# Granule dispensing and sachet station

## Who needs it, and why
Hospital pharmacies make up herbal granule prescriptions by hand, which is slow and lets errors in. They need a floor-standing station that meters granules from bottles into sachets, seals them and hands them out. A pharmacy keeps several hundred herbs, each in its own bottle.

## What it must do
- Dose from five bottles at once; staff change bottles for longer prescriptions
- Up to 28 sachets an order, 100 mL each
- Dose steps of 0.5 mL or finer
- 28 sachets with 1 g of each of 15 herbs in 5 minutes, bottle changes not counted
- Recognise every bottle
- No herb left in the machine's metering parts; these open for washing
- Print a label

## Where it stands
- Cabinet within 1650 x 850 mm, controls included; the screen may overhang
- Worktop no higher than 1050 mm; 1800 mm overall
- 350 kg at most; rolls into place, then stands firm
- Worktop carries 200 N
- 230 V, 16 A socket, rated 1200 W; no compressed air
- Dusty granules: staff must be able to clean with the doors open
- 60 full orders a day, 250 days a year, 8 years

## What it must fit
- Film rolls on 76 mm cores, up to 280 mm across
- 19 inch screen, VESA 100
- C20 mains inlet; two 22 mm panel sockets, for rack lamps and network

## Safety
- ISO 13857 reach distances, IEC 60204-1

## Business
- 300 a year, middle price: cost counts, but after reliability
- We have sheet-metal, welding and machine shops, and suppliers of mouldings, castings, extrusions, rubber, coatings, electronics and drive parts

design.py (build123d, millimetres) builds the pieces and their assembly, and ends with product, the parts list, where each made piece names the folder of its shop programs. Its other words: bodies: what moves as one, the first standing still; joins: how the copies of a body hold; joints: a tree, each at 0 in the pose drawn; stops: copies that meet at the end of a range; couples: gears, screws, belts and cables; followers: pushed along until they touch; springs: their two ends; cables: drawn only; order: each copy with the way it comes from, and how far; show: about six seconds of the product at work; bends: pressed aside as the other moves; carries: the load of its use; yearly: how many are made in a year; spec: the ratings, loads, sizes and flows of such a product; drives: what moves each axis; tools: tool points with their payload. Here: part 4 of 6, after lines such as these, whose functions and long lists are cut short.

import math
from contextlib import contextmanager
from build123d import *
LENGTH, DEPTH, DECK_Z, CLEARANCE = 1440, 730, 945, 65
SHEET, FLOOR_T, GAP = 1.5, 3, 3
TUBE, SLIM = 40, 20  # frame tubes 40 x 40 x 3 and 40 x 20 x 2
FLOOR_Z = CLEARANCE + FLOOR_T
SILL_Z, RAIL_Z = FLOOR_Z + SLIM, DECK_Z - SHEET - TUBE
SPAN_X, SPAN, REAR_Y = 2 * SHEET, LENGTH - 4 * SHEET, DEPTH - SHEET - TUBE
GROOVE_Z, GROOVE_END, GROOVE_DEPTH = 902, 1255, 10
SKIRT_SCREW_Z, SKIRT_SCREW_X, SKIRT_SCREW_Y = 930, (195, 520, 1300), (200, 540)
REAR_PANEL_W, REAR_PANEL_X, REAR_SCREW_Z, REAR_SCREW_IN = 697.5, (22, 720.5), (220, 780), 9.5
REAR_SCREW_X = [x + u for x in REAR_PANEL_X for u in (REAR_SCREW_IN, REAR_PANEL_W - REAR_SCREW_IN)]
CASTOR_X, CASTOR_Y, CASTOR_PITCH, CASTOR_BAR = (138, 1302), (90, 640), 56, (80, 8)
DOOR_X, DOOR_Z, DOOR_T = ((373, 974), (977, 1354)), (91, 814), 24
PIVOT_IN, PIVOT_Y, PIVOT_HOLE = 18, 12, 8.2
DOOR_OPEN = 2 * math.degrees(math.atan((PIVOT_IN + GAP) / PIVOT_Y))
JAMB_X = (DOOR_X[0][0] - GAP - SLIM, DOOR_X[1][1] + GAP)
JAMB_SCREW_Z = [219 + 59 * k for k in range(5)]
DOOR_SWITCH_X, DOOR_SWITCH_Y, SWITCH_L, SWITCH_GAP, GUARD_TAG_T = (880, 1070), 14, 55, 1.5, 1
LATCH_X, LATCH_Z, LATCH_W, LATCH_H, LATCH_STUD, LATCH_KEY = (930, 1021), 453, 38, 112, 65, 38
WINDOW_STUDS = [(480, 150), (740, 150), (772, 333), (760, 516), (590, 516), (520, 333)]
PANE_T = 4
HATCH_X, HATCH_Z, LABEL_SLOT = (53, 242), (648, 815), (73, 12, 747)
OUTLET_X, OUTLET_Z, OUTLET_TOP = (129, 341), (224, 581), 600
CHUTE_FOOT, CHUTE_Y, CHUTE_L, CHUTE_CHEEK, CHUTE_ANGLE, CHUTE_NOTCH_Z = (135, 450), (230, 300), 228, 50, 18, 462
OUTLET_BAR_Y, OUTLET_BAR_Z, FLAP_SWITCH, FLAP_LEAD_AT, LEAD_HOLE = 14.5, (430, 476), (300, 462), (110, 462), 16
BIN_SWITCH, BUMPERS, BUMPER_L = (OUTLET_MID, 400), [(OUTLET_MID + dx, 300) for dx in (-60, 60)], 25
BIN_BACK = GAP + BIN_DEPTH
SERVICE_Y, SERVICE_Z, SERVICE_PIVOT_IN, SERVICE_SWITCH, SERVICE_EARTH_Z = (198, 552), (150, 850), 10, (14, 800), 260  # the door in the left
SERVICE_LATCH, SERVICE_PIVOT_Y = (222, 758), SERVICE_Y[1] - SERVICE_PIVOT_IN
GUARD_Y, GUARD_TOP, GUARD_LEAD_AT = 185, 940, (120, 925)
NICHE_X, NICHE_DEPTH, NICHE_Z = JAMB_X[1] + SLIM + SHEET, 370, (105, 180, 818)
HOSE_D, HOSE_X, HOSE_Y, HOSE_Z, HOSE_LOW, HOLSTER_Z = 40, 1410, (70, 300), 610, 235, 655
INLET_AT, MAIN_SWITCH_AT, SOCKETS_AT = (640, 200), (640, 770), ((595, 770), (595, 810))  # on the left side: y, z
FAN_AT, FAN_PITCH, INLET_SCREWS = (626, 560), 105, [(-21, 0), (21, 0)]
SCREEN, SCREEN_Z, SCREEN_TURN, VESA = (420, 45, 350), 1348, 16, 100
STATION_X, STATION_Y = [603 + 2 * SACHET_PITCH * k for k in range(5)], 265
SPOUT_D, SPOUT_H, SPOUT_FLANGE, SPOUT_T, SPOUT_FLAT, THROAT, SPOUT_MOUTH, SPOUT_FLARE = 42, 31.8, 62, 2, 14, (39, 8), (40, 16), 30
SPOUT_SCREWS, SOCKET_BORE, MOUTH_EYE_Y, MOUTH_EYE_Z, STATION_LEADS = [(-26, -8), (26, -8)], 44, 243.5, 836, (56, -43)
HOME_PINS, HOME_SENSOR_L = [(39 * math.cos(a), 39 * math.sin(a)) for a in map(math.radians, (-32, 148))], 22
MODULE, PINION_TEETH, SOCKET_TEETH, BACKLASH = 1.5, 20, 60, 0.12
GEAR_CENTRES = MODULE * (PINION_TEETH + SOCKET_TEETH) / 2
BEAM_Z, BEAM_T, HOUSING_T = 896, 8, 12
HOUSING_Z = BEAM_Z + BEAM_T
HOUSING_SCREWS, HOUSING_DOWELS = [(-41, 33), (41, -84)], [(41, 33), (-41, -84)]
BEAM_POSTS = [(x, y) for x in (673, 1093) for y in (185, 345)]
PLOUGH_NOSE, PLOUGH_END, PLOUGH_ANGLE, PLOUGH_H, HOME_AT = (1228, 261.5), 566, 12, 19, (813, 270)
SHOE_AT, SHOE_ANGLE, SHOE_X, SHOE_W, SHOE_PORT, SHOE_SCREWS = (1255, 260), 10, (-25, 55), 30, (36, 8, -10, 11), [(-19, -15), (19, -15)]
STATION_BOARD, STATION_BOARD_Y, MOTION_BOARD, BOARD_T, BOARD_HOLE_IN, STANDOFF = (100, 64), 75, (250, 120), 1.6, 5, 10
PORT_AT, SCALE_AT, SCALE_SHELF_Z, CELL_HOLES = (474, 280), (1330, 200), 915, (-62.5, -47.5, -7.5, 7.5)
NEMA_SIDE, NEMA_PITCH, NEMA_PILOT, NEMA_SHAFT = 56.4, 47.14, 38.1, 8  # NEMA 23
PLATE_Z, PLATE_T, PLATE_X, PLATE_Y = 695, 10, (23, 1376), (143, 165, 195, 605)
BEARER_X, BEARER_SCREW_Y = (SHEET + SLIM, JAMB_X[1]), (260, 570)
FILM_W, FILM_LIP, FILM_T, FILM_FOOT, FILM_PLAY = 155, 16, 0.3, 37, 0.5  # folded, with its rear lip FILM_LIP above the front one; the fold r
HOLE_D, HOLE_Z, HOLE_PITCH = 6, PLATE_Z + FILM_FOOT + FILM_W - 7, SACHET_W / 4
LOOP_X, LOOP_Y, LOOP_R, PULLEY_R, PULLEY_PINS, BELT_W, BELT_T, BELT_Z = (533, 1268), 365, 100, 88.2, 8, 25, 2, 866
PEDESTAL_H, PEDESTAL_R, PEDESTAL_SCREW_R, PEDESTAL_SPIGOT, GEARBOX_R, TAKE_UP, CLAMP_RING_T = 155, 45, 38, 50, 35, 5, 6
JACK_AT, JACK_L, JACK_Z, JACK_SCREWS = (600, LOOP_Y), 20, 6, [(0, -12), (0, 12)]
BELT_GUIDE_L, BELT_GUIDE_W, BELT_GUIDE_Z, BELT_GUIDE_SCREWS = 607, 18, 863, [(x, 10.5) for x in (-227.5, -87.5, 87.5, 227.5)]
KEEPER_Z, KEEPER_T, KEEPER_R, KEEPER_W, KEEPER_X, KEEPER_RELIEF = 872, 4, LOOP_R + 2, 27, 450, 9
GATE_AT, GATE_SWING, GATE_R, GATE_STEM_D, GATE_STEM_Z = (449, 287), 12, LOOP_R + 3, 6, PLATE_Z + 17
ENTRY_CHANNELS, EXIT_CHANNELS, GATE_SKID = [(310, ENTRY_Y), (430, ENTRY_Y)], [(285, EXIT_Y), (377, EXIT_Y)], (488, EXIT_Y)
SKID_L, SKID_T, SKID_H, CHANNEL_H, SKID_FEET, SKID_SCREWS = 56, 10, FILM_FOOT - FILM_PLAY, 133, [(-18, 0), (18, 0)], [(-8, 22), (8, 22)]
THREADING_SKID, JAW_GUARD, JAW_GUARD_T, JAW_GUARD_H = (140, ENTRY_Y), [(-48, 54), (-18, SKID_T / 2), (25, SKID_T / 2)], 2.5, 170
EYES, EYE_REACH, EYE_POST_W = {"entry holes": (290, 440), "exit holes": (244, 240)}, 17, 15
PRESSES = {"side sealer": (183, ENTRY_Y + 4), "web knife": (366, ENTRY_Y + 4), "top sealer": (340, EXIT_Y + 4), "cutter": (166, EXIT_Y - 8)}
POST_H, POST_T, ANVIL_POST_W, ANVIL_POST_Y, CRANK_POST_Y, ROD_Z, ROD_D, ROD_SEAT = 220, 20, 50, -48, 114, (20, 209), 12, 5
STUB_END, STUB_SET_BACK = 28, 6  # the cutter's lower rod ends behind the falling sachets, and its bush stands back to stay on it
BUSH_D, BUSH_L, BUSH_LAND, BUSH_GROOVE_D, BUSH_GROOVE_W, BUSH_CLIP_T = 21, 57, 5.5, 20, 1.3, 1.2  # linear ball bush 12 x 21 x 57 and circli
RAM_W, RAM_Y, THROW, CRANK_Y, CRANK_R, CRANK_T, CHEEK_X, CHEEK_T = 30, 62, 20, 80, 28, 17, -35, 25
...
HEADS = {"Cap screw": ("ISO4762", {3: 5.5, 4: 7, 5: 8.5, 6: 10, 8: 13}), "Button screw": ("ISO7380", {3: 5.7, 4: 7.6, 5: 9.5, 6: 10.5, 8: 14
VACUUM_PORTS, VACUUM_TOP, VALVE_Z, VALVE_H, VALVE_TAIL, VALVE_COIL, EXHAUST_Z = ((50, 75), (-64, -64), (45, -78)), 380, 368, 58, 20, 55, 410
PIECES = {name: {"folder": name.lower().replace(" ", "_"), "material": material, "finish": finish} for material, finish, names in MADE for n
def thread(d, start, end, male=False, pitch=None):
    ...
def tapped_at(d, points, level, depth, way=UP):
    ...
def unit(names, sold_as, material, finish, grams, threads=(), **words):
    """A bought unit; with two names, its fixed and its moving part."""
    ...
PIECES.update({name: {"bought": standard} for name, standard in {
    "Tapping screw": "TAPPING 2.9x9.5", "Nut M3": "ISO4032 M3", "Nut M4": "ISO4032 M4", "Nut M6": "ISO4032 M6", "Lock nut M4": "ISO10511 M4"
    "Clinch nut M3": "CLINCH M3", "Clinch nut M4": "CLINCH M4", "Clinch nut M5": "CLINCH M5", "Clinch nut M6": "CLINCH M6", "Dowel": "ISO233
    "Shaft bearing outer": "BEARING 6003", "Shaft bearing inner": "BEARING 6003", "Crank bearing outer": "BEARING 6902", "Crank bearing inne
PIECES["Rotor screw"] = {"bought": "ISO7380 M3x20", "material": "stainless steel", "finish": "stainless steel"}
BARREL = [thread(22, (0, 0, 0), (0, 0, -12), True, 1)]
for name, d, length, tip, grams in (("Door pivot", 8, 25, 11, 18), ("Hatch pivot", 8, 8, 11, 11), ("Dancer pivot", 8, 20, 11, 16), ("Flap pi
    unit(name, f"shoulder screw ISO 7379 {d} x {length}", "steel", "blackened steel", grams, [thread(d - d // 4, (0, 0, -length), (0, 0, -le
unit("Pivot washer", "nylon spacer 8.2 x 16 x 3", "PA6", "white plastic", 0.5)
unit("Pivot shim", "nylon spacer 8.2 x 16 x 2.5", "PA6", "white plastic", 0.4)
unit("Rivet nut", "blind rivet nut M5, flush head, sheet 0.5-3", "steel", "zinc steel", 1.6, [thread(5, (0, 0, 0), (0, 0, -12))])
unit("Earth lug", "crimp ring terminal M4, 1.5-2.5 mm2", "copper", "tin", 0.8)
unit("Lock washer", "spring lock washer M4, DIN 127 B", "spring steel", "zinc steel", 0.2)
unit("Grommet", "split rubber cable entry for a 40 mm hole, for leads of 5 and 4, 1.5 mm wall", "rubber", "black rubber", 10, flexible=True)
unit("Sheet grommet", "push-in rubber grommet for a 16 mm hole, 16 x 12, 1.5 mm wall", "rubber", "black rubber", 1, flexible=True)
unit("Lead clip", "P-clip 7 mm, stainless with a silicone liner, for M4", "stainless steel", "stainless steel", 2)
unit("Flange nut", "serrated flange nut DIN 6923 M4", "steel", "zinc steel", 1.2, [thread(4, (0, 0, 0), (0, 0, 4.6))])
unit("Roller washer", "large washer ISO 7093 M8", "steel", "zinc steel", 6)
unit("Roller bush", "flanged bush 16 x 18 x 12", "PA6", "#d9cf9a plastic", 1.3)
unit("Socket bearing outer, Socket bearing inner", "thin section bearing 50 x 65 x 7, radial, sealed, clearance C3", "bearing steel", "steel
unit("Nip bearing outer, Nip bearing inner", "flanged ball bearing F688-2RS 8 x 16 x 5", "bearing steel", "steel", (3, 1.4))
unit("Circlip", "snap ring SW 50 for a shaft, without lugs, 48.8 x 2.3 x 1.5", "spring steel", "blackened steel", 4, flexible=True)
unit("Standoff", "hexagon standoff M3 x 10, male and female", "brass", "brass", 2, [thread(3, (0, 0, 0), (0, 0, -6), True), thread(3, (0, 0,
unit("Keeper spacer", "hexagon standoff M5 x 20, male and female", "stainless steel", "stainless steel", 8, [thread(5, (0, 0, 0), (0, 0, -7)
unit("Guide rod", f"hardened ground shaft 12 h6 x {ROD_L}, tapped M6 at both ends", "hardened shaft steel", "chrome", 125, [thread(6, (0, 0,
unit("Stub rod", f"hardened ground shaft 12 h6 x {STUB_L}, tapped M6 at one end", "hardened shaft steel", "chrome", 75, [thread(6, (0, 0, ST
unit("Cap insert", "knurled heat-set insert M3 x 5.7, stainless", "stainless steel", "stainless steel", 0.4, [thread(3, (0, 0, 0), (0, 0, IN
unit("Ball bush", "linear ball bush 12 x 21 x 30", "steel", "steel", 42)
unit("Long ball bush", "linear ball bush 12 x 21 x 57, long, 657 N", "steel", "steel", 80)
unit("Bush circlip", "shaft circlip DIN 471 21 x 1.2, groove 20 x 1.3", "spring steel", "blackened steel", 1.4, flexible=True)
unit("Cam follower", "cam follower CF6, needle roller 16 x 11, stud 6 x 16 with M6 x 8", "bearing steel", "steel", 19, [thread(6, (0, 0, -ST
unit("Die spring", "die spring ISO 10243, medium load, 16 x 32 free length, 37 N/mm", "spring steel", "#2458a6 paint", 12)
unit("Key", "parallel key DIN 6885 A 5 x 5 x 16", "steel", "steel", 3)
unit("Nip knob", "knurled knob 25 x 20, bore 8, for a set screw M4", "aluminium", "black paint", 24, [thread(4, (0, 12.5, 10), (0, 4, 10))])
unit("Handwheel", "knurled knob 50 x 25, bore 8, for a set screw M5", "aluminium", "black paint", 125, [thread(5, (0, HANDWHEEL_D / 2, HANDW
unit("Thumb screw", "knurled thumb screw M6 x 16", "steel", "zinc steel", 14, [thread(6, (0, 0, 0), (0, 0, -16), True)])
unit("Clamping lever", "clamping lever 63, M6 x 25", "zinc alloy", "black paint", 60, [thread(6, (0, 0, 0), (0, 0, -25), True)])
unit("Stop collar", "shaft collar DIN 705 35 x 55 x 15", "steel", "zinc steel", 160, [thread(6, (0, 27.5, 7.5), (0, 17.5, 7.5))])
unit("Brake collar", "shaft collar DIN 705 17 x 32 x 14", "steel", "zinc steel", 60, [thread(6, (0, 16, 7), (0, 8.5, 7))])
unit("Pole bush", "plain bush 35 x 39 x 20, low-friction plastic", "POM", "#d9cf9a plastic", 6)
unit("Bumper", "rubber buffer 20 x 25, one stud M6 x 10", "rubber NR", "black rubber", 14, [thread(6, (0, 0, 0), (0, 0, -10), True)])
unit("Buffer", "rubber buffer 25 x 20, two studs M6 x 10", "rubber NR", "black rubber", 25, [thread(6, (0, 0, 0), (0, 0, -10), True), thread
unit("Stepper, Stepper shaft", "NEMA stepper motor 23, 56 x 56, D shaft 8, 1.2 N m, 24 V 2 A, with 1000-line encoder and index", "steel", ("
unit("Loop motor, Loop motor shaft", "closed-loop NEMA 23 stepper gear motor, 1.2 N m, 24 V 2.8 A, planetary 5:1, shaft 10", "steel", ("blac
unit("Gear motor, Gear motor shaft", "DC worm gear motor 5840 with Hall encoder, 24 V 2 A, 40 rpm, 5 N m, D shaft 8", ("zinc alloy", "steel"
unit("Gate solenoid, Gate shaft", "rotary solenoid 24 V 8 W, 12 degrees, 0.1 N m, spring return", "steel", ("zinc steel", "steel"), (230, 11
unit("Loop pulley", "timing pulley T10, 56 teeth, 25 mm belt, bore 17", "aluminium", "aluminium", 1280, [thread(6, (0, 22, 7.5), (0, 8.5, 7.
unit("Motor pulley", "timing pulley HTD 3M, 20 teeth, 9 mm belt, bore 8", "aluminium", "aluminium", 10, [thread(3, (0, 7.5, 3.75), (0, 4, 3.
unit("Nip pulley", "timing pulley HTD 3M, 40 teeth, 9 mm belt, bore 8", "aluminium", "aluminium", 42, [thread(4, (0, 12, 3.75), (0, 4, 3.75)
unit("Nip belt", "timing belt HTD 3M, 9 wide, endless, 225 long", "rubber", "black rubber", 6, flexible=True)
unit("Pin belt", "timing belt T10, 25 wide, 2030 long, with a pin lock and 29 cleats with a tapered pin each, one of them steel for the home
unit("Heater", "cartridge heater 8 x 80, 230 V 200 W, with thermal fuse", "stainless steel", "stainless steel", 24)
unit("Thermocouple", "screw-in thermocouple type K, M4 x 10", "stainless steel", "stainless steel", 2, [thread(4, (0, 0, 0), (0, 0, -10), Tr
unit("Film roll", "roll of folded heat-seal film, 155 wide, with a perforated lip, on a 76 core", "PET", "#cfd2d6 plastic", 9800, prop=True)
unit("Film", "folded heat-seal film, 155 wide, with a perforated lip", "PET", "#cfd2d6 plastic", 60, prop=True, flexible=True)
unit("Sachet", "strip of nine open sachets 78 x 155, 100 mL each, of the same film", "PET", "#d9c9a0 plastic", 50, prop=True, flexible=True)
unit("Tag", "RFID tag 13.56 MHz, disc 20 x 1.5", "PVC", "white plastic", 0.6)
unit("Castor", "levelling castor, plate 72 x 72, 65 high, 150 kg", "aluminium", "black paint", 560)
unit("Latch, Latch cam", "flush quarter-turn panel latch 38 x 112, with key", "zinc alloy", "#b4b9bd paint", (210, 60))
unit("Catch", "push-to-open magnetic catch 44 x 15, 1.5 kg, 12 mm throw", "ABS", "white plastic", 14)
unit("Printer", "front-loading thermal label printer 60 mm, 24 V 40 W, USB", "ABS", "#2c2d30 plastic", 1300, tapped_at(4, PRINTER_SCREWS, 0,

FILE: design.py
unit("Vacuum unit", "dust extractor 230 V 1000 W, 8 L, with HEPA filter, ducted exhaust, thermal cut-out and a brushed motor for phase-angle control", "steel", "stainless steel", 9000,
     [thread(32, (x, y, VACUUM_TOP), (x, y, VALVE_Z - 2), True, 1.5) for x, y in VACUUM_PORTS[:2]])
unit("Hose valve", "solenoid vacuum valve DN 25, normally shut, 24 V 10 W, M32 x 1.5 and hose tail 32", "PP", "black plastic", 260, [thread(32, (0, 0, 0), (0, 0, 14), False, 1.5)])
unit("Cup valve", "solenoid vacuum valve DN 15, normally shut, 24 V 10 W, M32 x 1.5 and hose tail 19", "PP", "black plastic", 240, [thread(32, (0, 0, 0), (0, 0, 14), False, 1.5)])
unit("Hand hose", "stretch vacuum hose 32 x 1100, 3000 drawn out, with wall elbow and nozzle", "PVC", "#b9bcc2 plastic", 520, [thread(32, (NICHE_X - HOSE_X, 0, 0), (NICHE_X - HOSE_X - 14, 0, 0), True, 1.5)])
unit("Hose nut", "lock nut M32 x 1.5", "PA6", "#b9bcc2 plastic", 6, [thread(32, (0, 0, 0), (0, 0, 7), False, 1.5)])
unit("Hose tail", "screw-in hose tail 19, M20 x 1", "PP", "black plastic", 4, [thread(20, (0, 0, 0), (0, 0, -9), True, 1)])
unit("Load cell", "single-point load cell 3 kg, 80 x 12.7 x 12.7", "aluminium", "aluminium", 30, tapped_at(4, [(0, y) for y in CELL_HOLES], 0, 12.7))
unit("Tag reader", "ring RFID reader 13.56 MHz, ferrite-backed and self-adhesive, with status lamp, RS485, 5 V 0.3 W", "FR4", "blue plastic", 16)
unit("Sensor", "proximity sensor M8 x 1 x 35, 24 V PNP", "brass", "nickel", 12, [thread(8, (0, 0, 0), (0, 0, 35), True, 1)])
unit("Home sensor", "proximity sensor M8 x 1 x 22, 24 V PNP", "brass", "nickel", 9, [thread(8, (0, 0, 0), (0, 0, HOME_SENSOR_L), True, 1)])
unit("Light sensor", "photoelectric sensor M8 x 1 x 35, 24 V PNP", "brass", "black plastic", 12, [thread(8, (0, 0, 0), (0, 0, 35), True, 1)])
unit("Film sensor", "photoelectric sensor M8 x 1 x 45, side-looking, 24 V PNP", "brass", "black plastic", 15, [thread(8, (0, 0, 0), (0, 0, 45), True, 1)])
unit("Guard switch", "coded RFID safety switch M12 x 1 x 55, two monitored outputs, 24 V", "PBT", "#e3c21c plastic", 30, [thread(12, (0, 0, 0), (0, 0, SWITCH_L), True, 1)])
unit("Guard tag", "coded tag for the safety switch, self-adhesive disc 16 x 1", "PBT", "#e3c21c plastic", 0.4)
unit("Stop button", "emergency stop button 22 mm, 40 mm head, twist release", "PA6", "#d21f1f plastic", 35, BARREL)
unit("Switch knob", "main switch actuator 22 mm", "PA6", "#8b8f94 plastic", 20, BARREL)
unit("Stop contacts", "contact block 2 NC 24 V 6 A, with fixing ring", "PA6", "#2c2d30 plastic", 35, [thread(22, (0, 0, 0), (0, 0, 13), False, 1)])
unit("Switch contacts", "two-pole switch block 250 V 20 A, with fixing ring", "PA6", "#2c2d30 plastic", 55, [thread(22, (0, 0, 0), (0, 0, 13), False, 1)])
unit("Power button", "panel push button 22 mm, 1 NO, 24 V", "stainless steel", "#3a3b3e plastic", 18, BARREL)
unit("Reset button", "panel push button 22 mm, 1 NO, 24 V, with ring lamp", "stainless steel", "#3a3b3e plastic", 18, BARREL)
unit("Panel socket", "circular panel socket 22 mm, 8 pins", "brass", "nickel", 22, BARREL)
unit("Panel nut", "panel nut M22 x 1", "brass", "nickel", 5, [thread(22, (0, 0, 0), (0, 0, 4), False, 1)])
unit("Inlet", "IEC appliance inlet C20, 250 V 16 A, screwed", "PA6", "black plastic", 22)
unit("Usb sockets", "twin USB A panel socket", "ABS", "black plastic", 20)
unit("Speaker", "speaker 57 mm, 8 ohm 2 W, self-adhesive rim", "steel", "black paint", 45)
unit("Fan", "axial fan 120 x 120 x 25, 24 V 3 W", "PBT", "black plastic", 150, tapped_at(4, square(FAN_PITCH), 0, 25))
unit("Computer", "fanless industrial PC 24 V 40 W, RS485, USB, VGA, Ethernet", "aluminium", "#3a3b3e paint", 1900)
unit("Monitor, Screen", "19 inch monitor, 24 V 20 W, VESA 100", ("ABS", "glass"), ("#232326 plastic", "#16233f plastic"), (3400, 900), tapped_at(4, square(VESA), 0, 9, FRONT))
unit("Keyboard", "wireless keyboard", "ABS", "#232326 plastic", 420)
unit("Mouse", "wireless mouse", "ABS", "#232326 plastic", 85)
unit("Driver", "closed-loop stepper driver 24 V 4 A", "aluminium", "#232326 paint", 280)
unit("Relay", "zero-crossing SSR 230 V 10 A, 24 V DC input, panel mount", "PBT", "#232326 plastic", 110)
unit("Regulator", "phase-angle SSR 230 V 10 A, 4-20 mA input, panel mount", "PBT", "#232326 plastic", 110)
unit("Filter", "mains filter 250 V 16 A", "steel", "nickel", 260)
unit("Supply", "enclosed power supply 24 V 600 W, 25 A, 225 x 124 x 41, 88% efficient", "aluminium", "aluminium", 950, tapped_at(4, SUPPLY_HOLES, 0, 5))
unit("Din rail", "top-hat rail 35 x 7.5 x 340", "steel", "zinc steel", 110)
unit("Breaker", "leakage breaker with overcurrent trip, two poles, 230 V 16 A, 30 mA, rail clip", "PA6", "white plastic", 210)
unit("Branch breaker", "circuit breaker with switched neutral, 230 V 6 A, rail clip", "PA6", "white plastic", 110)
unit("Contactor", "contactor, four poles 25 A with a mirror contact, coil 24 V, rail clip", "PA6", "#8b8f94 plastic", 340)
unit("Safety relay", "configurable safety relay 24 V, eight two-channel inputs, monitored reset and feedback loops, two delayed safe outputs and a two-channel relay output 6 A, rail clip", "PA6", "#e3c21c plastic", 480)
unit("Earth block", "earth terminal blocks, eight ways with two clamps each, bonded to the rail by their clip", "PA6", "#9bbf30 plastic", 180)
unit("Terminals", "fused terminal blocks, ten ways, 32 A, rail clip", "PA6", "#6f86a8 plastic", 190)

# ---- Places, in the order of assembly ----
# Set screws, shoulder screws and all screws on presses, nips and rollers go in with threadlocker.

PLACES, BODIES, JOINS, JOINTS, COUPLES, DRIVES, STOPS, FOLLOWERS, SPRINGS, STEPS = {}, {"frame": []}, [], [], [], [], [], [], [], [[]]
HERE, LEFT_SIDE, EARTH_LUGS, BENDS = Location(), Rot(0, 0, -90), {}, []


def listed(value):
    return value if isinstance(value, list) else [value]


def named(piece, places, body="frame"):
    """Gives the piece a copy at each place, on that body; returns their names."""
    have = PLACES.setdefault(piece, [])
    names = [f"{piece}-{len(have) + k + 1}" for k in range(len(listed(places)))]
    have.extend(listed(places))
    BODIES.setdefault(body, []).extend(names)
    return names


def step(names, way=None, travel=60, then=(), **words):
    """then: the further moves on the way out, where the first one doesn't lead into the open."""
    if then:
        words["path"] = [[round(v * travel, 3) for v in way], *map(list, then)]
    elif way:
        words.update({"from": [round(v, 4) for v in way], "travel": travel})
    STEPS[-1].append({"put": names, **words})
    return names


def put(piece, places, way=None, travel=60, body="frame", to=None, by="weld", **words):
    """One step of the order; to and by name what the copies are joined to, and how."""
    names = step(named(piece, places, body), way, travel, **words)
    JOINS.extend([name, other, by] for name in names for other in to or [])
    return names


def axis(place, sign=1):
    return tuple(round(sign * v, 6) for v in Plane(place).z_dir)


def point(place):
    return [round(v, 3) for v in place.position]


def spots(level, points, way=UP, base=HERE):
    return [base * at(*p, way) for p in on(level, points, way)]


def fit(piece, places, body="frame", travel=25, sign=1, **words):
    """Small parts that come along their own axis."""
    return put(piece, places, axis(listed(places)[0], sign), travel, body, **words)


def screws(kind, d, length, places, body="frame", **words):
    name = f"{kind} screw M{d}x{length}"
    PIECES[name] = {"bought": f"{HEADS[kind + ' screw'][0]} M{d}x{length}"}
    return fit(name, places, body, length + 4, **words)


def set_screw(d, length, base, z, tip, body, turn=0):
    """Across the axis of base, from its +y; its point bears at radius tip."""
    return screws("Set", d, length, base * Rot(0, 0, turn) * at(0, tip + length, z, BACK), body)


def pair(fixed, moving, place, way, body, on="frame", travel=60, turn=0):
    """The two parts of a motor, bearing or latch go in together."""
    return step(named(fixed, place, on) + named(moving, place * Rot(0, 0, turn), body), way, travel)


def bearing(name, place, way, body, seat, travel=40):
    rings = pair(name + " outer", name + " inner", place, way, body, travel=travel)
    JOINS.append([rings[0], seat[0], "press"])
    return rings[1]


def joint(name, place, kind="hinge", on="frame", **words):
    JOINTS.append({"name": name, "type": kind, "on": on, "moves": name, "at": point(place), "axis": list(axis(place)), **words})


@contextmanager
def aside(name, way, travel, **words):
    """What is put inside is built as a group, which then goes in."""
    STEPS.append([])
    yield
    steps = STEPS.pop()
    STEPS[-1].append({"group": name, "steps": steps})
    step(["@" + name], way, travel, **words)


def sensor(place, nut, piece="Sensor"):
    """From behind, until its face is at place; its lock nut stands nut from the face."""
    fit(piece, place, travel=50)
    fit("Sensor nut", place * Pos(0, 0, nut), travel=40)


def guard_switch(target, wall, ahead=(), behind=()):
    """target: on the face that carries the tag, pointing at the switch; its two nuts clamp a sheet that is wall from there. ahead, behind: the ways out on each side of it."""
    face = target * Pos(0, 0, GUARD_TAG_T + SWITCH_GAP)
    with aside(f"guard switch {len(PLACES.get('Guard switch', [])) + 1}", axis(face, -1), SWITCH_L + 5, then=ahead):
        put("Guard switch", face)
        fit("Switch nut", target * at(0, 0, wall, DOWN))
    fit("Switch nut", target * Pos(0, 0, wall + SHEET), travel=SWITCH_L - wall + 5, then=behind)


def earth_stud(name, sheet, place, t=SHEET, body="frame"):
    """place: on the sheet's outer face, pointing inward; the coat is masked round the stud."""
    fit("Stud M4", place, body, 15, -1, to=sheet, by="press")
    for piece, z in (("Earth lug", 0), ("Flange nut", 0.8)):
        fit(piece, place * Pos(0, 0, t + z), body, 14)
    EARTH_LUGS[name] = tuple((place * Pos(10, 0, t + 4)).position)


def build_cabinet():
    """Frame and fixed panels are MIG welded in a jig, and powder coated as one."""
    floor = put("Floor", HERE)
    sills = put("Sill", [Pos(SPAN_X, y, FLOOR_Z) for y in (SHEET, REAR_Y)], UP, to=floor)
    put("Side sill", [Pos(x, SHEET + TUBE, FLOOR_Z) for x in (SHEET, LENGTH - SHEET - TUBE)], UP, to=sills)
    put("Castor bar", [Pos(x, 0, FLOOR_Z) for x in CASTOR_X], UP, to=floor)
    corner = put("Corner post", Pos(SHEET, SHEET, SILL_Z), UP, to=sills[:1])
    rear = put("Corner post", [Pos(x, REAR_Y, SILL_Z) for x in (SHEET, (LENGTH - TUBE) / 2, LENGTH - SHEET - TUBE)], UP, to=sills[1:])
    jamb = put("Jamb", Pos(JAMB_X[0], SHEET, SILL_Z), UP, to=sills[:1])
    slim = [put("Slim post", Pos(JAMB_X[1], y, SILL_Z), UP, to=[sill])[0] for y, sill in zip((SHEET, REAR_Y), sills)]
    bearers = [put("Bearer", Pos(x, SHEET + TUBE, PLATE_Z - PLATE_T - TUBE), RIGHT, 25, to=posts)[0] for x, posts in zip(BEARER_X, (corner + rear[:1], slim))]
    post = put("Door post", Pos((DOOR_X[0][1] + DOOR_X[1][0] - SLIM) / 2, DOOR_T, SILL_Z), UP, to=sills[:1])
    head = put("Door head", Pos(JAMB_X[0] + SLIM, SHEET, DOOR_Z[1] + GAP), FRONT, to=jamb + slim[:1] + post)
    rails = put("Top rail", Pos(SPAN_X, GROOVE_DEPTH, RAIL_Z), UP, to=corner + jamb + slim[:1]) + put("Top rail", Pos(SPAN_X, REAR_Y, RAIL_Z), UP, to=rear + slim[1:])
    crosses = put("Top cross", [Pos(x, GROOVE_DEPTH + TUBE, RAIL_Z) for x in (SHEET, LENGTH - SHEET - SLIM)], UP, to=rails)
    put("Scale bracket", Pos(SCALE_AT[0], 0, 0), BACK, to=rails[:1])
    jamb_screws = [(JAMB_X[0] + SLIM / 2, z) for z in JAMB_SCREW_Z]
    fit("Rivet nut", spots(SHEET, jamb_screws, FRONT), to=jamb, by="crimp")
    front = put("Front panel", HERE, FRONT, to=sills[:1] + corner + head)
    with aside("shelf and nuts", BACK, 60):
        shelf = put("Printer shelf", HERE, to=front)
        fit("Clinch nut M3", spots(SHELF_Z - SHEET, moved(CATCH_SCREWS, CATCH_AT), DOWN), travel=10, to=shelf, by="press")
    put("Hatch lug", Pos(HATCH_X[0] + PIVOT_IN, PIVOT_Y, HATCH_Z[1] + GAP), BACK, to=front)
    put("Printer guard", HERE, BACK, to=front + shelf, then=[(40, 0, 0), (0, 0, 330)])
    with aside("outlet box", BACK, 60):
        outlet = put("Outlet floor", HERE, to=front)
        bar = put("Outlet bar", HERE, RIGHT, to=outlet)
        wall = put("Outlet wall", HERE, BACK, 340, to=front + outlet + bar)
        put("Chute", Pos(CHUTE_FOOT[0], 0, CHUTE_FOOT[1]) * Rot(0, -CHUTE_ANGLE, 0), UP, 170, to=outlet)
        put("Outlet roof", Pos(0, 0, OUTLET_TOP), UP, 100, to=front + wall)
    niche = put("Niche", HERE, RIGHT, 80, to=front)
    put("Niche back", Pos(0, NICHE_DEPTH, 0), BACK, to=niche)
    put("Holster", Pos(HOSE_X, HOSE_Y[0], HOLSTER_Z), RIGHT, to=niche)
    with aside("side and nuts", LEFT, 60):
        side = put("Left side", HERE, to=front + rear[:1])
        fit("Clinch nut M3", spots(SHEET, moved(INLET_SCREWS, INLET_AT), RIGHT), travel=10, to=side, by="press")
    put("Hatch lug", [LEFT_SIDE * Pos(-SERVICE_PIVOT_Y, PIVOT_Y, z) for z in (SERVICE_Z[0] - GAP - 3, SERVICE_Z[1] + GAP)], RIGHT, to=side)
    put("Right side", HERE, RIGHT, to=front + rear[2:])
    for x, bearer in zip(BEARER_X, bearers):
        fit("Rivet nut", spots(PLATE_Z - PLATE_T, [(x + SLIM / 2, y) for y in BEARER_SCREW_Y]), to=[bearer], by="crimp")
    for x, way, cross in zip((SHEET, LENGTH - SHEET), (LEFT, RIGHT), crosses):
        fit("Rivet nut", spots(x, [(y, SKIRT_SCREW_Z) for y in SKIRT_SCREW_Y], way), to=[cross], by="crimp")
    fit("Rivet nut", spots(DEPTH - SHEET, [(x, SKIRT_SCREW_Z) for x in SKIRT_SCREW_X], BACK), to=rails[1:], by="crimp")
    for x, k in zip(REAR_SCREW_X, (0, 1, 1, 2)):
        fit("Rivet nut", spots(DEPTH - SHEET, [(x, z) for z in REAR_SCREW_Z], BACK), to=[rear[k]], by="crimp")
    screws("Button", 5, 16, spots(0, jamb_screws, FRONT))
    earth_stud("floor", floor, Pos(*FLOOR_EARTH, CLEARANCE), FLOOR_T)
    for x, y in ((x, y) for x in CASTOR_X for y in CASTOR_Y):
        put("Castor", at(x, y, CLEARANCE, turn=0 if x < LENGTH / 2 else 180), DOWN)
        screws("Cap", 6, 16, spots(CLEARANCE - 5, square(CASTOR_PITCH, centre=(x, y)), DOWN))
    return front, post, side, bearers[:1]


def build_pedestal(base, body, sliding=False):
    with aside(body + " pedestal", axis(base), 60):
        pedestal = put("Pedestal", base * Rot(0, 0, 45 * sliding))
        rings = [bearing("Shaft bearing", base * Pos(0, 0, z), axis(base, sign), body, pedestal, 80) for z, sign in ((BEARING_Z, -1), (PEDESTAL_H - 10, 1))]
    if sliding:
        put("Clamp ring", base * Pos(0, 0, -PLATE_T - CLAMP_RING_T), DOWN, 20)
    screws("Cap", 5, 25 if sliding else 20, spots(10, circle(PEDESTAL_SCREW_R, 4, 45 * sliding), base=base))
    return pedestal, rings


def build_roller(name, base, piece="Roller pin", on="frame", flanged=False):
    pin = put(piece, base, body=on)
    with aside(name, axis(base), ROLLER_L + 20):
        roller = put("Guide roller" if flanged else "Roller", base * Pos(0, 0, ROLLER_Z), body=name)
        for end in (at(0, 0, ROLLER_Z - 1), at(0, 0, ROLLER_Z + ROLLER_L + 1, DOWN)):
            fit("Roller bush", base * end, name, sign=-1, to=roller, by="press")
    tip = base * Pos(0, 0, ROLLER_Z + ROLLER_L + 1.3)
    fit("Roller washer", tip, on)
    screws("Button", 8, 12, tip * Pos(0, 0, 2), on)
    joint(name, base, on=on)
    return roller


def build_idler(k, travel=30, **words):
    x, z = ROLLERS[k - 1]
    with aside(f"idler {k}", FRONT, travel, **words):
        build_roller(f"roller {k}", at(x, REEL_PLATE_Y, z, FRONT), flanged=k == len(ROLLERS))
    screws("Cap", 8, 20, at(x, REEL_PLATE_Y + REEL_PLATE_T, z, BACK))


def build_reel_plate():
    back = REEL_PLATE_Y + REEL_PLATE_T
    plate, spindle = put("Reel plate", Pos(0, REEL_PLATE_Y, 0)), at(REEL_AT[0], back, REEL_AT[1], BACK)
    pedestal, rings = build_pedestal(spindle, "reel")
    put("Spindle", spindle, FRONT, 255, "reel", rings, "press")
    felt = put("Brake felt", spindle * Pos(0, 0, PEDESTAL_H), BACK, to=pedestal, by="glue")
    put("Key", spindle * Pos(KEY_SEAT, 0, KEY_Z), RIGHT, 15, "reel")
    disc = put("Brake disc", spindle * Pos(0, 0, BRAKE_Z), BACK, 70, "reel")
    seat, collar = (spindle * Pos(0, 0, BRAKE_Z + BRAKE_L + z) for z in (0, BRAKE_SPRING["fitted_length"]))
    SPRINGS.append({"copy": put("Brake spring", seat, BACK, 50, "reel")[0], "from": ["reel", point(seat)], "to": ["reel", point(collar)]})
    put("Brake collar", collar, BACK, 30, "reel")
    set_screw(6, 8, collar, 7, 8.5, "reel")
    for way in (BACK, FRONT):
        hub = at(REEL_AT[0], FILM_Y + way[1] * (FILM_W / 2 + REEL_T), REEL_AT[1], way, -way[1] * REEL_TURN)
        with aside(f"reel hub {way[1] + 2}", FRONT, 245):
            put("Reel hub", hub, body="reel")
            fit("Reel flange", hub, "reel", 40, -1)
            screws("Countersunk", 4, 12, spots(-REEL_T, circle(HUB_SCREW_R, 3), DOWN, hub), "reel")
        if way == BACK:
            set_screw(6, 10, hub, HUB_SCREW_Z, 10, "reel")
            mandrel = hub * at(0, 0, -HUB_SPIGOT, DOWN)
            put("Mandrel", mandrel, FRONT, 215, "reel")
            set_screw(6, 25, mandrel, MANDREL_L / 2, 10, "reel")
            put("Film roll", at(REEL_AT[0], FILM_Y - FILM_W / 2, REEL_AT[1], BACK), FRONT, 215, "reel")
        else:
            fit("Thumb screw", hub * at(0, 26, HUB_SCREW_Z, BACK), "reel")
    joint("reel", at(REEL_AT[0], back, REEL_AT[1], FRONT), holds_by=felt + disc)
    for k in (1, 2):
        build_idler(k)
    pins = put("Stop pin", spots(back, DANCER_STOPS, FRONT), FRONT, 40, to=plate, by="press")
    pivot = at(DANCER_PIVOT[0], REEL_PLATE_Y, DANCER_PIVOT[1], FRONT, DANCER_ANGLE)
    for z in (0, GAP):
        fit("Pivot washer", pivot * Pos(0, 0, z))
    with aside("dancer arm", FRONT, 30):
        roller = build_roller("dancer roller", at(DANCER_AT[0], REEL_PLATE_Y, DANCER_AT[1], FRONT), "Dancer pin", "dancer")
        arm = put("Dancer arm", pivot * Pos(0, 0, 2 * GAP), BACK, 20, "dancer")
        screws("Button", 8, 20, pivot * at(DANCER_L, 0, 2 * GAP, DOWN), "dancer")
    fit("Pivot washer", pivot * Pos(0, 0, 2 * GAP + DANCER_T))
    fit("Dancer pivot", pivot * Pos(0, 0, 20), travel=40)
    joint("dancer", pivot, range=[-DANCER_SWING, DANCER_SWING], holds_by="load")
    STOPS.extend({"joint": "dancer", "at": s * DANCER_SWING, "between": arm + [pin]} for s, pin in zip((-1, 1), pins))
    return roller


def build_jaw(name, base, tool):
    body, seat = name + " ram", tool * Pos(0, RAM_Y - INSULATOR_T, 0)
    put("Insulator", seat, FRONT, 20, body)
    with aside(name + " jaw", FRONT, 30):
        jaw = put("Jaw", seat, body=body)
        fit("Heater", seat * Pos(0, HEATER_Y, JAW_L / 2 - 80), body, 90)
        set_screw(3, 4, seat * Pos(0, HEATER_Y, 0), HEATER_SCREW_Z, 3.98, body)
        fit("Thermocouple", seat * Pos(*PROBE_AT, JAW_L / 2), body)
    screws("Cap", 4, 30, spots(-JAW_FLANGE, JAW_HOLES, FRONT, seat), body)
    put("Lead clip", base * Pos(0, RAM_Y, CLIP_Z), FRONT, 20, body)
    screws("Cap", 4, 8, base * at(0, RAM_Y - 0.8, CLIP_Z, FRONT), body)
    return jaw


def build_knife(name, base):
    body = name + " ram"
    with aside(name + " blade", FRONT, 20):
        holder = put("Blade holder", base, body=body)
        put("Blade", base * Plane((BLADE_T / 2, 0, 0), x_dir=UP, z_dir=LEFT).location, LEFT, 20, body)
        clamp = put("Blade clamp", base, LEFT, 20, body)
        screws("Button", 4, 25, spots(-BLADE_T / 2 - HOLDER_W, BLADE_SCREWS, LEFT, base), body)
        pads = [put("Blade pad", base * Pos(s * (BLADE_T + BLADE_PAD_W + 1) / 2, 0, 0), FRONT, 20, body, bar, "glue")[0] for s, bar in ((1, holder), (-1, clamp))]
    screws("Cap", 4, 40, spots(RAM_Y + RAM_W, KNIFE_SCREWS, BACK, base), body)
    return pads


def build_sprung_anvil(name, tool, post, jaw):
    body, seat = name + " anvil", tool * at(0, ANVIL_Y - POCKET_DEPTHS[0], 0, BACK)
    spring = put("Die spring", seat, BACK, 30)
    anvil = put("Anvil", tool, BACK, 20, body)
    guides = fit("Anvil guide", spots(ANVIL_POST_Y, ANVIL_HOLES, FRONT, tool), body, 40)
    pad = put("Anvil pad", tool, BACK, 20, body, anvil, "glue")
    joint(body, tool * at(0, ANVIL_Y, 0, FRONT), "slide", range=[0, ANVIL_GIVE])
    STOPS.extend([{"joint": body, "at": 0, "between": guides[:1] + post}, {"joint": body, "at": ANVIL_GIVE, "between": anvil + post}])
    SPRINGS.append({"copy": spring[0], "from": ["frame", point(seat)], "to": [body, point(seat * Pos(0, 0, DIE_SPRING_L))]})
    return {"joint": body, "between": pad + jaw, "toward": -1}


def build_press(name, base):
    """A crank's roller pushes the ram shut; springs on the rods open it. The motor's encoder counts from the sensor that sees the open ram, and stops a sealer at dead centre.
    After a stall, or when a stop is called, the motor runs back to that sensor. The cutter is open below: only its upper rod crosses the film."""
    ram_body, post_back, z = name + " ram", CRANK_POST_Y + POST_T, TOP_JAW_Z if name == "top sealer" else SIDE_JAW_Z
    rods, tool, anvil = [(0, z) for z in ROD_Z], base * Pos(0, 0, z) * Rot(0, 0 if z == SIDE_JAW_Z else -90, 0), []
    stub = name == "cutter"
    ties = rods[stub:]
    put("Crank post", base)
    eye = base * at(0, RAM_Y + RAM_W + RAM_SENSOR_GAP, RAM_SENSOR_Z, BACK)
    fit("Sensor", eye, travel=45)
    fit("Sensor nut", eye * at(0, 0, CRANK_POST_Y - RAM_Y - RAM_W - RAM_SENSOR_GAP, DOWN))
    put("Guide rod", spots(ANVIL_Y - ROD_SEAT, ties, BACK, base), FRONT, 20)
    if stub:
        put("Stub rod", spots(STUB_END, rods[:1], BACK, base), FRONT, 20)
    screws("Cap", 6, 25, spots(post_back, rods, BACK, base))
    with aside(name + " slide", FRONT, 150):
        ram = put("Ram", base, body=ram_body)
        put("Long ball bush", spots(BUSH_Y, ties, BACK, base), FRONT, 60, ram_body, ram, "press")
        if stub:  # no spring loads this bush; it goes in with retaining compound
            put("Ball bush", spots(RAM_Y + STUB_SET_BACK, rods[:1], BACK, base), BACK, 40, ram_body, ram, "press")
        clips = [base * at(0, BUSH_Y + BUSH_LAND, high, BACK, 180 * (high > z)) for _, high in ties]  # their lugs point away from the film
        put("Bush circlip", clips, FRONT, 12, ram_body)  # the springs bear on the bushes, and press these against the ram
        faces = build_jaw(name, base, tool) if "sealer" in name else build_knife(name, base)
    cheek, flip = base * at(CHEEK_X - CHEEK_T, CRANK_Y, z, RIGHT, -90), 180 * (z == TOP_JAW_Z)
    with aside(name + " drive", LEFT, 70):
        plate = put("Cheek", cheek)
        for level, way in ((CRANK_END, LEFT), (CHEEK_T - CRANK_BEARING_W, RIGHT)):
            bearing("Crank bearing", cheek * Pos(0, 0, level), way, name, plate)
        motor = pair("Gear motor", "Gear motor shaft", cheek * Rot(0, 0, flip), LEFT, name, travel=40, turn=180 - flip)
        screws("Countersunk", 4, 35, spots(CHEEK_T, GEAR_MOTOR_HOLES, base=cheek * Rot(0, 0, flip)))
        put("Crank", cheek, RIGHT, 40, name)
        set_screw(5, 16, cheek, CRANK_SCREW_Z, 3, name, 180)
        roller = fit("Cam follower", cheek * Pos(0, THROW, CRANK_FACE), name)
    screws("Cap", 5, 35, spots(0, CHEEK_SCREWS, DOWN, cheek))
    ends = spots(ANVIL_Y, ties, BACK, base)
    for spring, end in zip(put("Ram spring", ends, FRONT, 105), ends):
        SPRINGS.append({"copy": spring, "from": ["frame", point(end)], "to": [ram_body, point(end * Pos(0, 0, RAM_SPRING["fitted_length"]))]})
    with aside(name + " post", FRONT, 30):
        post = put("Anvil post", base)
        if "sealer" in name:
            anvil = [build_sprung_anvil(name, tool, post, faces)]
        else:
            BENDS.extend([pad, other] for other in put("Knife anvil", base, BACK, 20) for pad in faces)
            screws("Cap", 5, 30, spots(ANVIL_POST_Y, KNIFE_ANVIL_SCREWS, FRONT, base))
    screws("Cap", 6, 25, spots(ANVIL_POST_Y, ties, FRONT, base))
    joint(name, cheek)
    joint(ram_body, base * at(0, RAM_Y, z, FRONT), "slide", range=[0, 2 * THROW])
    FOLLOWERS.extend([{"joint": ram_body, "between": ram + roller, "toward": -1}, *anvil])
    DRIVES.append({"joint": name, "by": motor, "rated": 5, "peak": 7, "speed": 240, "brake": True})  # the self-locking worm is the brake

def build_nip(name, base):
    """Tyres, squeezed 0.5 each, pull the film (a filled strip by its lips only); a 2:1 belt drives one shaft."""
    top, motor_at = 2 * NIP_T + NIP_POST_H, base * Pos(0, NIP_MOTOR_Y, NIP_T + NIP_POST_H) * Rot(0, 0, 180)
    axes, tyres = ((name, NIP_Y), (name + " pressure", -NIP_Y)), []
    foot = put("Nip plate", base)
    put("Nip post", spots(NIP_T, NIP_POSTS, base=base), UP, 20)
    screws("Countersunk", 5, 16, spots(0, NIP_POSTS, DOWN, base))
    for body, y in axes:
        centre = base * Pos(0, y, 0)
        ring = bearing("Nip bearing", centre * at(0, 0, NIP_SHOULDER[0], DOWN), UP, body, foot, 15)
        with aside(body + " roller", UP, 215):
            put("Handwheel shaft" if body == "feed pressure" else "Drive shaft", centre, body=body, to=[ring], by="press")
            for z in TYRE_Z[name != "feed":]:
                wheel = put("Nip wheel", centre * Pos(0, 0, z), UP, 215, body)
                tyre = put("Tyre", centre * Pos(0, 0, z), UP, 215, body, wheel, "glue")
                set_screw(4, 6, centre, z + WHEEL_SCREW_Z, 5, body, -90)
        tyres += tyre
        joint(body, centre)
    with aside(name + " head", UP, 50):
        head = put("Nip plate", base * Pos(0, 0, top) * Rot(0, 180, 0))
        for body, y in axes:
            bearing("Nip bearing", base * at(0, y, NIP_SHOULDER[1]), DOWN, body, head, 15)
        motor = pair("Stepper", "Stepper shaft", motor_at, DOWN, name + " motor", travel=30)
        screws("Cap", 5, 12, spots(-5, square(NEMA_PITCH), DOWN, motor_at))
    screws("Countersunk", 5, 16, spots(top, NIP_POSTS, base=base))
    driver, driven = motor_at * Pos(0, 0, NIP_T + 1), base * Pos(0, NIP_Y, NIP_PULLEY_Z)
    small = put("Motor pulley", driver, UP, 25, name + " motor")
    set_screw(3, 4, driver, 3.75, 3.5, name + " motor")
    large = put("Nip pulley", driven * Rot(0, 0, 90), UP, 25, name)
    set_screw(4, 8, driven, 3.75, 4, name, 90)
    if name != "feed":
        knob = base * Pos(0, -NIP_Y, NIP_PULLEY_Z)
        put("Nip knob", knob * Rot(0, 0, 180), UP, 25, name + " pressure")
        set_screw(4, 8, knob, 10, 4, name + " pressure", 180)
    band = put("Nip belt", driven * Pos(0, 0, 9.3) * Rot(0, 0, 90), in_place="wound")
    joint(name + " motor", motor_at)
    COUPLES.append({"follows": name + " motor", "drive": name, "between": small + large, "belt": band[0]})
    COUPLES.append({"follows": name + " pressure", "drive": name, "between": tyres[::-1], "friction": True})
    DRIVES.append({"joint": name, "by": motor, "rated": 1.2, "peak": 2.2, "speed": 430})


def mount_nip(name, way, travel):
    x, y, turn = NIPS[name]
    with aside(name + " unit", way, travel):
        build_nip(name, at(x, y, PLATE_Z, turn=turn))
    screws("Cap", 5, 20, spots(PLATE_Z - PLATE_T, NIP_FEET[name], DOWN))


def build_loop():
    pulleys = []
    for body, x in zip(("return pulley", "transport"), LOOP_X):
        base = Pos(x, LOOP_Y, PLATE_Z)
        rings = build_pedestal(base, body, body != "transport")[1]
        if body == "transport":
            with aside("loop drive", DOWN, 225):
                motor = pair("Loop motor", "Loop motor shaft", base * Pos(0, 0, -PLATE_T), None, body)
                put("Loop shaft", base, UP, 30, body, rings, "press")
                set_screw(5, 6, base, LOOP_SCREW_Z[0], 4.5, body)
            screws("Cap", 5, 16, spots(-PLATE_T - 8, circle(GEARBOX_R, 4, 45), DOWN, base))
        else:
            put("Loop shaft", base, DOWN, 225, body, rings, "press")
        pulleys += put("Loop pulley", base * Pos(0, 0, PEDESTAL_H), UP, 60, body)
        set_screw(6, 12, base, LOOP_SCREW_Z[1], 7.5, body)
        joint(body, base * Rot(180, 0, 0))
    with aside("jack", UP, 30):
        put("Jack block", Pos(*JACK_AT, PLATE_Z))
        fit("Nut M6", at(JACK_AT[0] + JACK_L / 2, JACK_AT[1], PLATE_Z + JACK_Z, RIGHT), travel=12)
        screws("Set", 6, 45, at(LOOP_X[0] + PEDESTAL_R + 45, JACK_AT[1], PLATE_Z + JACK_Z, RIGHT))
    screws("Cap", 5, 20, spots(PLATE_Z - PLATE_T, moved(JACK_SCREWS, JACK_AT), DOWN))
    DRIVES.append({"joint": "transport", "by": motor, "rated": 3, "peak": 5.5, "speed": 160})
    return pulleys


def build_channel(name, base, skids, walls=(0, 180), guard=False):
    half, middle = skids * SKID_T / 2, Pos(0, 0, CHANNEL_H / 2)
    grip = half + SHEET * bool(walls)
    with aside(name, UP, 30):
        for k in range(skids):
            put("Skid", base * Pos(0, (k + 0.5) * SKID_T - half, 0), axis(base * at(0, 0, 0, BACK)), 20)
        for turn in walls:
            wall = base * middle * Rot(turn, 0, 0) * middle.inverse() * Pos(0, half, 0)
            put("Channel wall", wall, axis(wall * at(0, 0, 0, BACK)), 20)
        if guard:
            put("Jaw guard", base, BACK, 20)
        screws("Cap", 4, skids * SKID_T + 10, spots(-grip, SKID_SCREWS, FRONT, base))
        fit("Lock nut M4", spots(grip + JAW_GUARD_T * guard, SKID_SCREWS, BACK, base), travel=12)
    screws("Cap", 5, 20, spots(-PLATE_T, SKID_FEET, DOWN, base))


def build_gate():
    gate = Pos(*GATE_AT, PLATE_Z + 2)
    solenoid = pair("Gate solenoid", "Gate shaft", Pos(*GATE_AT, PLATE_Z - PLATE_T), DOWN, "gate", travel=35)
    screws("Button", 4, 16, spots(PLATE_Z, GATE_SCREWS))
    put("Gate hub", gate, UP, 25, "gate")
    set_screw(4, 5, gate, 6, 2.5, "gate")
    with aside("welded finger", UP, 25):
        stem = put("Gate stem", Pos(*GATE_AT, GATE_STEM_Z), body="gate")
        put("Gate finger", Pos(*GATE_AT, KEEPER_Z), UP, 15, "gate", stem)
    set_screw(4, 5, gate, 22, GATE_STEM_D / 2, "gate")
    joint("gate", gate, range=[0, GATE_SWING])
    DRIVES.append({"joint": "gate", "by": solenoid, "rated": 0.1, "peak": 0.1, "speed": 180})


def build_station(k, base):
    """On the bench: bearing, socket, home sensor, and the stepper with its pinion."""
    body, motor_at = f"dosing {k}", base * Pos(0, -GEAR_CENTRES, 0)
    mesh = motor_at * Rot(0, 0, 180 / PINION_TEETH)
    housing = put("Station housing", base)
    bearing("Socket bearing", base * Pos(0, 0, HOUSING_T - 7), UP, body, housing, 20)
    socket = put("Socket", base, UP, 30, body)
    put("Circlip", base * Pos(0, 0, GROOVE_TOP - 1.55), DOWN, 15, body)
    put("Home pin", spots(GEAR_Z, HOME_PINS, base=base), UP, 25, body, socket, "press")
    sensor(base * at(*HOME_PINS[0], GEAR_Z - 1, DOWN), GEAR_Z - 1, "Home sensor")
    with aside(body + " drive", DOWN, 40):
        motor = pair("Stepper", "Stepper shaft", motor_at, None, body + " motor", turn=180 / PINION_TEETH)
        pinion = put("Pinion", mesh, UP, 25, body + " motor")
        set_screw(4, 6, mesh, 9, 3.5, body + " motor")
    screws("Cap", 5, 16, spots(-5, square(NEMA_PITCH), DOWN, motor_at))
    joint(body, base)
    joint(body + " motor", motor_at)
    COUPLES.append({"follows": body + " motor", "drive": body, "ratio": -SOCKET_TEETH / PINION_TEETH, "between": pinion + socket})
    DRIVES.append({"joint": body, "by": motor, "rated": 1.8, "peak": 2.5, "speed": 720})


def build_board(piece, size, base):
    fit("Standoff", spots(0, board_holes(size), base=base), travel=15)
    fit(piece, base * Pos(0, 0, STANDOFF), travel=3)
    screws("Button", 3, 6, spots(STANDOFF + BOARD_T, board_holes(size), base=base))


SHOE_PLACE = at(*SHOE_AT, KEEPER_Z, turn=SHOE_ANGLE)
SHOE_TAIL = SHOE_PLACE * at(0, -SHOE_W, -SHOE_W / 2, FRONT)


def build_beam():
    beam = put("Station beam", Pos(0, 0, BEAM_Z))
    put("Spout", [Pos(x, STATION_Y, BEAM_Z) for x in STATION_X], DOWN, 40)
    screws("Button", 3, 8, spots(BEAM_Z - SPOUT_T, [p for x in STATION_X for p in moved(SPOUT_SCREWS, (x, STATION_Y))], DOWN))
    guides = [at(x, y, 0, turn=turn) for x, y, turn in BELT_GUIDES]
    put("Belt guide", guides, DOWN, 20)
    screws("Cap", 5, 40, [p for guide in guides for p in spots(BELT_GUIDE_Z, BELT_GUIDE_SCREWS, DOWN, guide)])
    fit("Keeper spacer", spots(BEAM_Z, KEEPER_SCREWS + RETURN_SCREWS, DOWN), travel=15)
    with aside("keeper and opener", DOWN, 30):
        keeper = put("Strip keeper", Pos(0, 0, KEEPER_Z))
        put("Plough", Pos(0, 0, KEEPER_Z), DOWN, 25, to=keeper)
        for x in STATION_X:  # looks sideways at the belly of the pocket that is being dosed
            sensor(Pos(x, MOUTH_EYE_Y, MOUTH_EYE_Z), KEEPER_Z + KEEPER_T - MOUTH_EYE_Z, "Film sensor")
        put("Suction shoe", SHOE_PLACE, DOWN, 20)
        screws("Cap", 4, 12, spots(KEEPER_T, SHOE_SCREWS, base=SHOE_PLACE))
        fit("Hose tail", SHOE_TAIL)
    put("Return keeper", Pos(LOOP_X[0], LOOP_Y, KEEPER_Z), DOWN, 30)
    screws("Button", 5, 10, spots(KEEPER_Z, KEEPER_SCREWS + RETURN_SCREWS, DOWN))
    sensor(Pos(*HOME_AT, BELT_Z + BELT_W + 1), HOUSING_Z - BELT_Z - BELT_W - 1)
    for k, x in enumerate(STATION_X, 1):
        base = Pos(x, STATION_Y, HOUSING_Z)
        build_board("Station board", STATION_BOARD, base * Pos(0, STATION_BOARD_Y, 0))
        put("Dowel", spots(-BEAM_T + 1, HOUSING_DOWELS, base=base), UP, 25, to=beam, by="press")
        with aside(f"station {k}", UP, 110):
            build_station(k, base)
        screws("Cap", 5, 20, spots(HOUSING_T, HOUSING_SCREWS, base=base))


def eye_place(name):
    x, y = EYES[name]
    return at(x, y + EYE_REACH, HOLE_Z, FRONT)


def build_process_plate():
    under = PLATE_Z - PLATE_T
    plate = put("Process plate", Pos(0, 0, under))
    for k, (centre, skids, turn) in enumerate([*[(c, 1, 0) for c in ENTRY_CHANNELS], *[(c, 3, 180) for c in EXIT_CHANNELS]], 1):
        build_channel(f"channel {k}", at(*centre, PLATE_Z, turn=turn), skids)
    build_channel("gate skid", Pos(*GATE_SKID, PLATE_Z), 3, walls=())
    build_channel("threading guide", Pos(*THREADING_SKID, PLATE_Z), 1, walls=(), guard=True)
    for name, centre in PRESSES.items():
        put("Dowel", spots(PLATE_Z - 8, moved(PRESS_DOWELS, centre)), UP, 25, to=plate, by="press")
        with aside(name + " unit", UP, 265):
            build_press(name, Pos(*centre, PLATE_Z))
        screws("Cap", 5, 20, spots(under, moved(PRESS_SCREWS, centre), DOWN))
    for name in ("feed", "outfeed"):
        mount_nip(name, UP, 265)
    wheel = at(*HANDWHEEL_AT, PLATE_Z + HANDWHEEL_Z, turn=180)
    put("Handwheel", wheel, DOWN, 35, "feed pressure")
    set_screw(5, 16, wheel, HANDWHEEL_H / 2, 4, "feed pressure")
    with aside("upright idler", UP, 245):
        build_roller("upright roller", Pos(*UPRIGHT_AT, PLATE_Z), flanged=True)
    screws("Cap", 8, 20, at(*UPRIGHT_AT, under, DOWN))
    for name, centre in EYES.items():
        with aside(name + " eye", UP, 245):
            put("Eye post", Pos(*centre, PLATE_Z))
            sensor(eye_place(name), EYE_REACH + EYE_POST_W / 2, "Light sensor")
    screws("Cap", 6, 20, spots(under, EYES.values(), DOWN))
    put("Dowel", spots(PLATE_Z - 8, TRAY_HOLES), UP, 25, to=plate, by="press")
    put("Spill tray", [Pos(x, STATION_Y, PLATE_Z) for x in STATION_X], UP, 30, to=plate, by="rests")
    build_gate()
    pulleys = build_loop()
    put("Beam post", spots(PLATE_Z, BEAM_POSTS), UP, 30)
    screws("Cap", 8, 25, spots(under, BEAM_POSTS, DOWN))
    with aside("beam", UP, 120):
        build_beam()
    screws("Cap", 8, 25, spots(HOUSING_Z, BEAM_POSTS))
    band = put("Pin belt", Pos(LOOP_X[0], LOOP_Y, BELT_Z), in_place="wound")
    COUPLES.append({"follows": "return pulley", "drive": "transport", "between": pulleys, "belt": band[0]})
    mount_nip("take-off", FRONT, 200)
    return band


def build_electrics():
    face = lambda centre: at(centre[0], PANEL_Y, centre[1], BACK)
    put("Electrical plate", HERE)
    for piece, centres, pattern in (("Driver", DRIVERS_AT, DRIVER_HOLES), ("Relay", RELAYS_AT[:2], RELAY_HOLES), ("Regulator", RELAYS_AT[2:], RELAY_HOLES), ("Filter", [FILTER_AT], FILTER_HOLES)):
        fit(piece, [face(c) for c in centres])
        screws("Cap", 4, 8, [p for c in centres for p in spots(3, pattern, base=face(c))])
    fit("Supply", face(SUPPLY_AT))
    screws("Button", 4, 8, spots(PANEL_Y - PANEL_T, moved(SUPPLY_HOLES, SUPPLY_AT), FRONT))
    rails = fit("Din rail", [face(c) for c in DIN_AT])
    screws("Button", 4, 6, [p for c in DIN_AT for p in spots(1, DIN_HOLES, base=face(c))])
    for (k, x), piece in sorted(((place, piece) for piece, places in SWITCHGEAR.items() for place in places), reverse=True):
        put(piece, face((x, DIN_AT[k][1])), LEFT, x, to=[rails[k]], by="clamp")
    fit("Earth lug", face(EARTH_AT))
    fit("Lock washer", face(EARTH_AT) * Pos(0, 0, 0.8))
    screws("Cap", 4, 8, face(EARTH_AT) * Pos(0, 0, 1.7))
    build_board("Motion board", MOTION_BOARD, face(MOTION_AT))


def panel_device(piece, place, behind="Panel nut"):
    fit(piece, place)
    fit(behind, place * at(0, 0, -SHEET, DOWN), travel=55)


VALVES = [at(*port, FLOOR_Z + BUFFER_H + VALVE_Z, turn=turn) for port, turn in zip(moved(VACUUM_PORTS, VACUUM_AT), (0, 180))]


def build_services():
    put("Buffer", spots(FLOOR_Z, circle(VACUUM_FEET_R, 3, 180, VACUUM_AT)), UP, 20)
    fit("Nut M6", spots(CLEARANCE, circle(VACUUM_FEET_R, 3, 180, VACUUM_AT), DOWN), travel=12)
    put("Vacuum unit", Pos(*VACUUM_AT, FLOOR_Z + BUFFER_H), UP, 900)
    fit("Nut M6", spots(FLOOR_Z + BUFFER_H + 3, circle(VACUUM_FEET_R, 3, 180, VACUUM_AT)), travel=12)
    for piece, place in zip(("Hose valve", "Cup valve"), VALVES):
        put(piece, place, UP, 30)
    put("Hand hose", Pos(HOSE_X, HOSE_Y[1], HOSE_Z), RIGHT, 80)
    fit("Hose nut", at(NICHE_X - SHEET, HOSE_Y[1], HOSE_Z, LEFT), travel=30)
    side = lambda centre: at(0, *centre, LEFT)
    fit("Inlet", side(INLET_AT), travel=35)
    screws("Button", 3, 8, spots(3, INLET_SCREWS, base=side(INLET_AT)))
    panel_device("Switch knob", side(MAIN_SWITCH_AT), "Switch contacts")
    for centre in SOCKETS_AT:  # the racks' lamp bus, and the hospital's network
        panel_device("Panel socket", side(centre))
    fit("Fan", at(SHEET, *FAN_AT, RIGHT), travel=55)
    screws("Button", 4, 12, spots(0, square(FAN_PITCH, centre=FAN_AT), LEFT))
    fit("Guard switch", spots(DOOR_Z[1] + GUARD_TAG_T + SWITCH_GAP, [(x, DOOR_SWITCH_Y) for x in DOOR_SWITCH_X]), travel=SWITCH_L + 5, sign=-1)
    fit("Switch nut", spots(DOOR_Z[1] + GAP + SLIM, [(x, DOOR_SWITCH_Y) for x in DOOR_SWITCH_X]), travel=40)


SERVICE_TAG = at(SERVICE_SWITCH[0], SERVICE_Y[0], SERVICE_SWITCH[1], FRONT)


def build_printer():
    guard_switch(SERVICE_TAG, SERVICE_Y[0] - GUARD_Y - SHEET, *[[(60, 0, 0), (0, 0, 200)]] * 2)
    fit("Sheet grommet", at(GUARD_LEAD_AT[0], GUARD_Y, GUARD_LEAD_AT[1], BACK), travel=15, sign=-1, to=["Printer guard-1"], by="snap")
    put("Printer", Pos(*PRINTER_AT, SHELF_Z), FRONT, 230)
    for place, down, out in zip(spots(SHELF_Z - SHEET, moved(PRINTER_SCREWS, PRINTER_AT), DOWN), (220, 100), (DEPTH, -250)):
        screws("Button", 4, 8, place, then=[(0, 0, -down), (0, out, 0)])
    catch = put("Catch", Pos(*CATCH_AT, SHELF_Z), UP, 20)
    screws("Cap", 3, 6, spots(SHELF_Z + 2, moved(CATCH_SCREWS, CATCH_AT)))
    return catch


def build_door(name, x, span, sign, pivot, latch=None, earth_z=DOOR_EARTH_Z, tag=None, base=HERE, swing=DOOR_OPEN):
    """sign: 1 if it is hinged on the left. base turns the service door onto the left side."""
    (z0, z1), piece, length, side = span, name.capitalize(), 25 if pivot == "Door pivot" else 8, name == "service door"
    out, inward = (axis(base * at(0, 0, 0, way)) for way in (FRONT, BACK))
    put("Pivot washer", base * Pos(x, PIVOT_Y, z0 - GAP), UP, 10)
    with aside(name + " leaf", out, 80):
        door = put(piece, base, body=name)
        for place in (at(x, PIVOT_Y, z0 + SHEET), at(x, PIVOT_Y, z1 - SHEET, DOWN)):
            fit("Clinch nut M6", base * place, name, 10, to=door, by="press")
        if latch:
            studs = moved([(0, -LATCH_STUD), (0, LATCH_STUD)], latch)
            put("Stud M4", spots(0, studs + WINDOW_STUDS * (piece == "Window door"), BACK, base), out, 20, name, door, "press")
            earth_stud(name, door, base * at(x + sign * DOOR_EARTH_IN, 0, earth_z, BACK, 90 - 90 * sign), body=name)
            fit("Guard tag", tag, name, 10, to=door, by="glue")
        if piece == "Window door":
            put("Window", Pos(0, SHEET, 0), BACK, 30, name)
            put("Window retainer", Pos(0, SHEET + PANE_T, 0), BACK, 30, name)
            fit("Nut M4", spots(2 * SHEET + PANE_T, WINDOW_STUDS, BACK), name, 12)
    fit(pivot, base * at(x, PIVOT_Y, z0 - length, DOWN), name, length + 14, then=[(38, 0, 0), (0, 300, 0)] * side + [(0, 0, -250), (0, DEPTH, 0)] * (name == "hatch"))
    put("Pivot shim", base * Pos(x, PIVOT_Y, z1 + 0.5), out, 30)
    fit(pivot, base * at(x, PIVOT_Y, z1 + length), name, length + 13, then=[point(base * Pos(60 * sign, 60, 0)), (0, 0, 150)])
    if latch:
        key = base * Pos(latch[0], 0, latch[1] - LATCH_KEY)
        parts = named("Latch", key * Pos(0, 0, LATCH_KEY), name) + named("Latch cam", key * Rot(0, 90 - 90 * sign, 0), name + " latch")
        step(parts, inward, *((11, [(0, 60, 0), (0, 0, 16), (15, 0, 0), (0, 0, 300)]) if side else (55,)))
        for nut, lift in zip(spots(SHEET + 3, studs, BACK, base), (30, 1)):
            fit("Nut M4", nut, name, 10 if side else 70, then=[(0, 50, 0), (0, 0, lift), (20, 0, 0)] * side + [(0, 0, 600)])
        joint(name + " latch", key * at(0, 0, 0, FRONT if side or sign < 0 else BACK), on=name, range=[0, 90], holds_by="hand")  # its own spring detent holds it at both ends
    joint(name, base * at(x, PIVOT_Y, z0, DOWN if sign > 0 else UP), range=[0, swing], holds_by="hand", **({"after": {name + " latch": 90}} if latch else {}))
    return door


FLAP_TAG, BIN_TAG = at(FLAP_SWITCH[0], SHEET + PANE_T, FLAP_SWITCH[1], BACK), at(BIN_SWITCH[0], BIN_BACK, BIN_SWITCH[1], BACK)
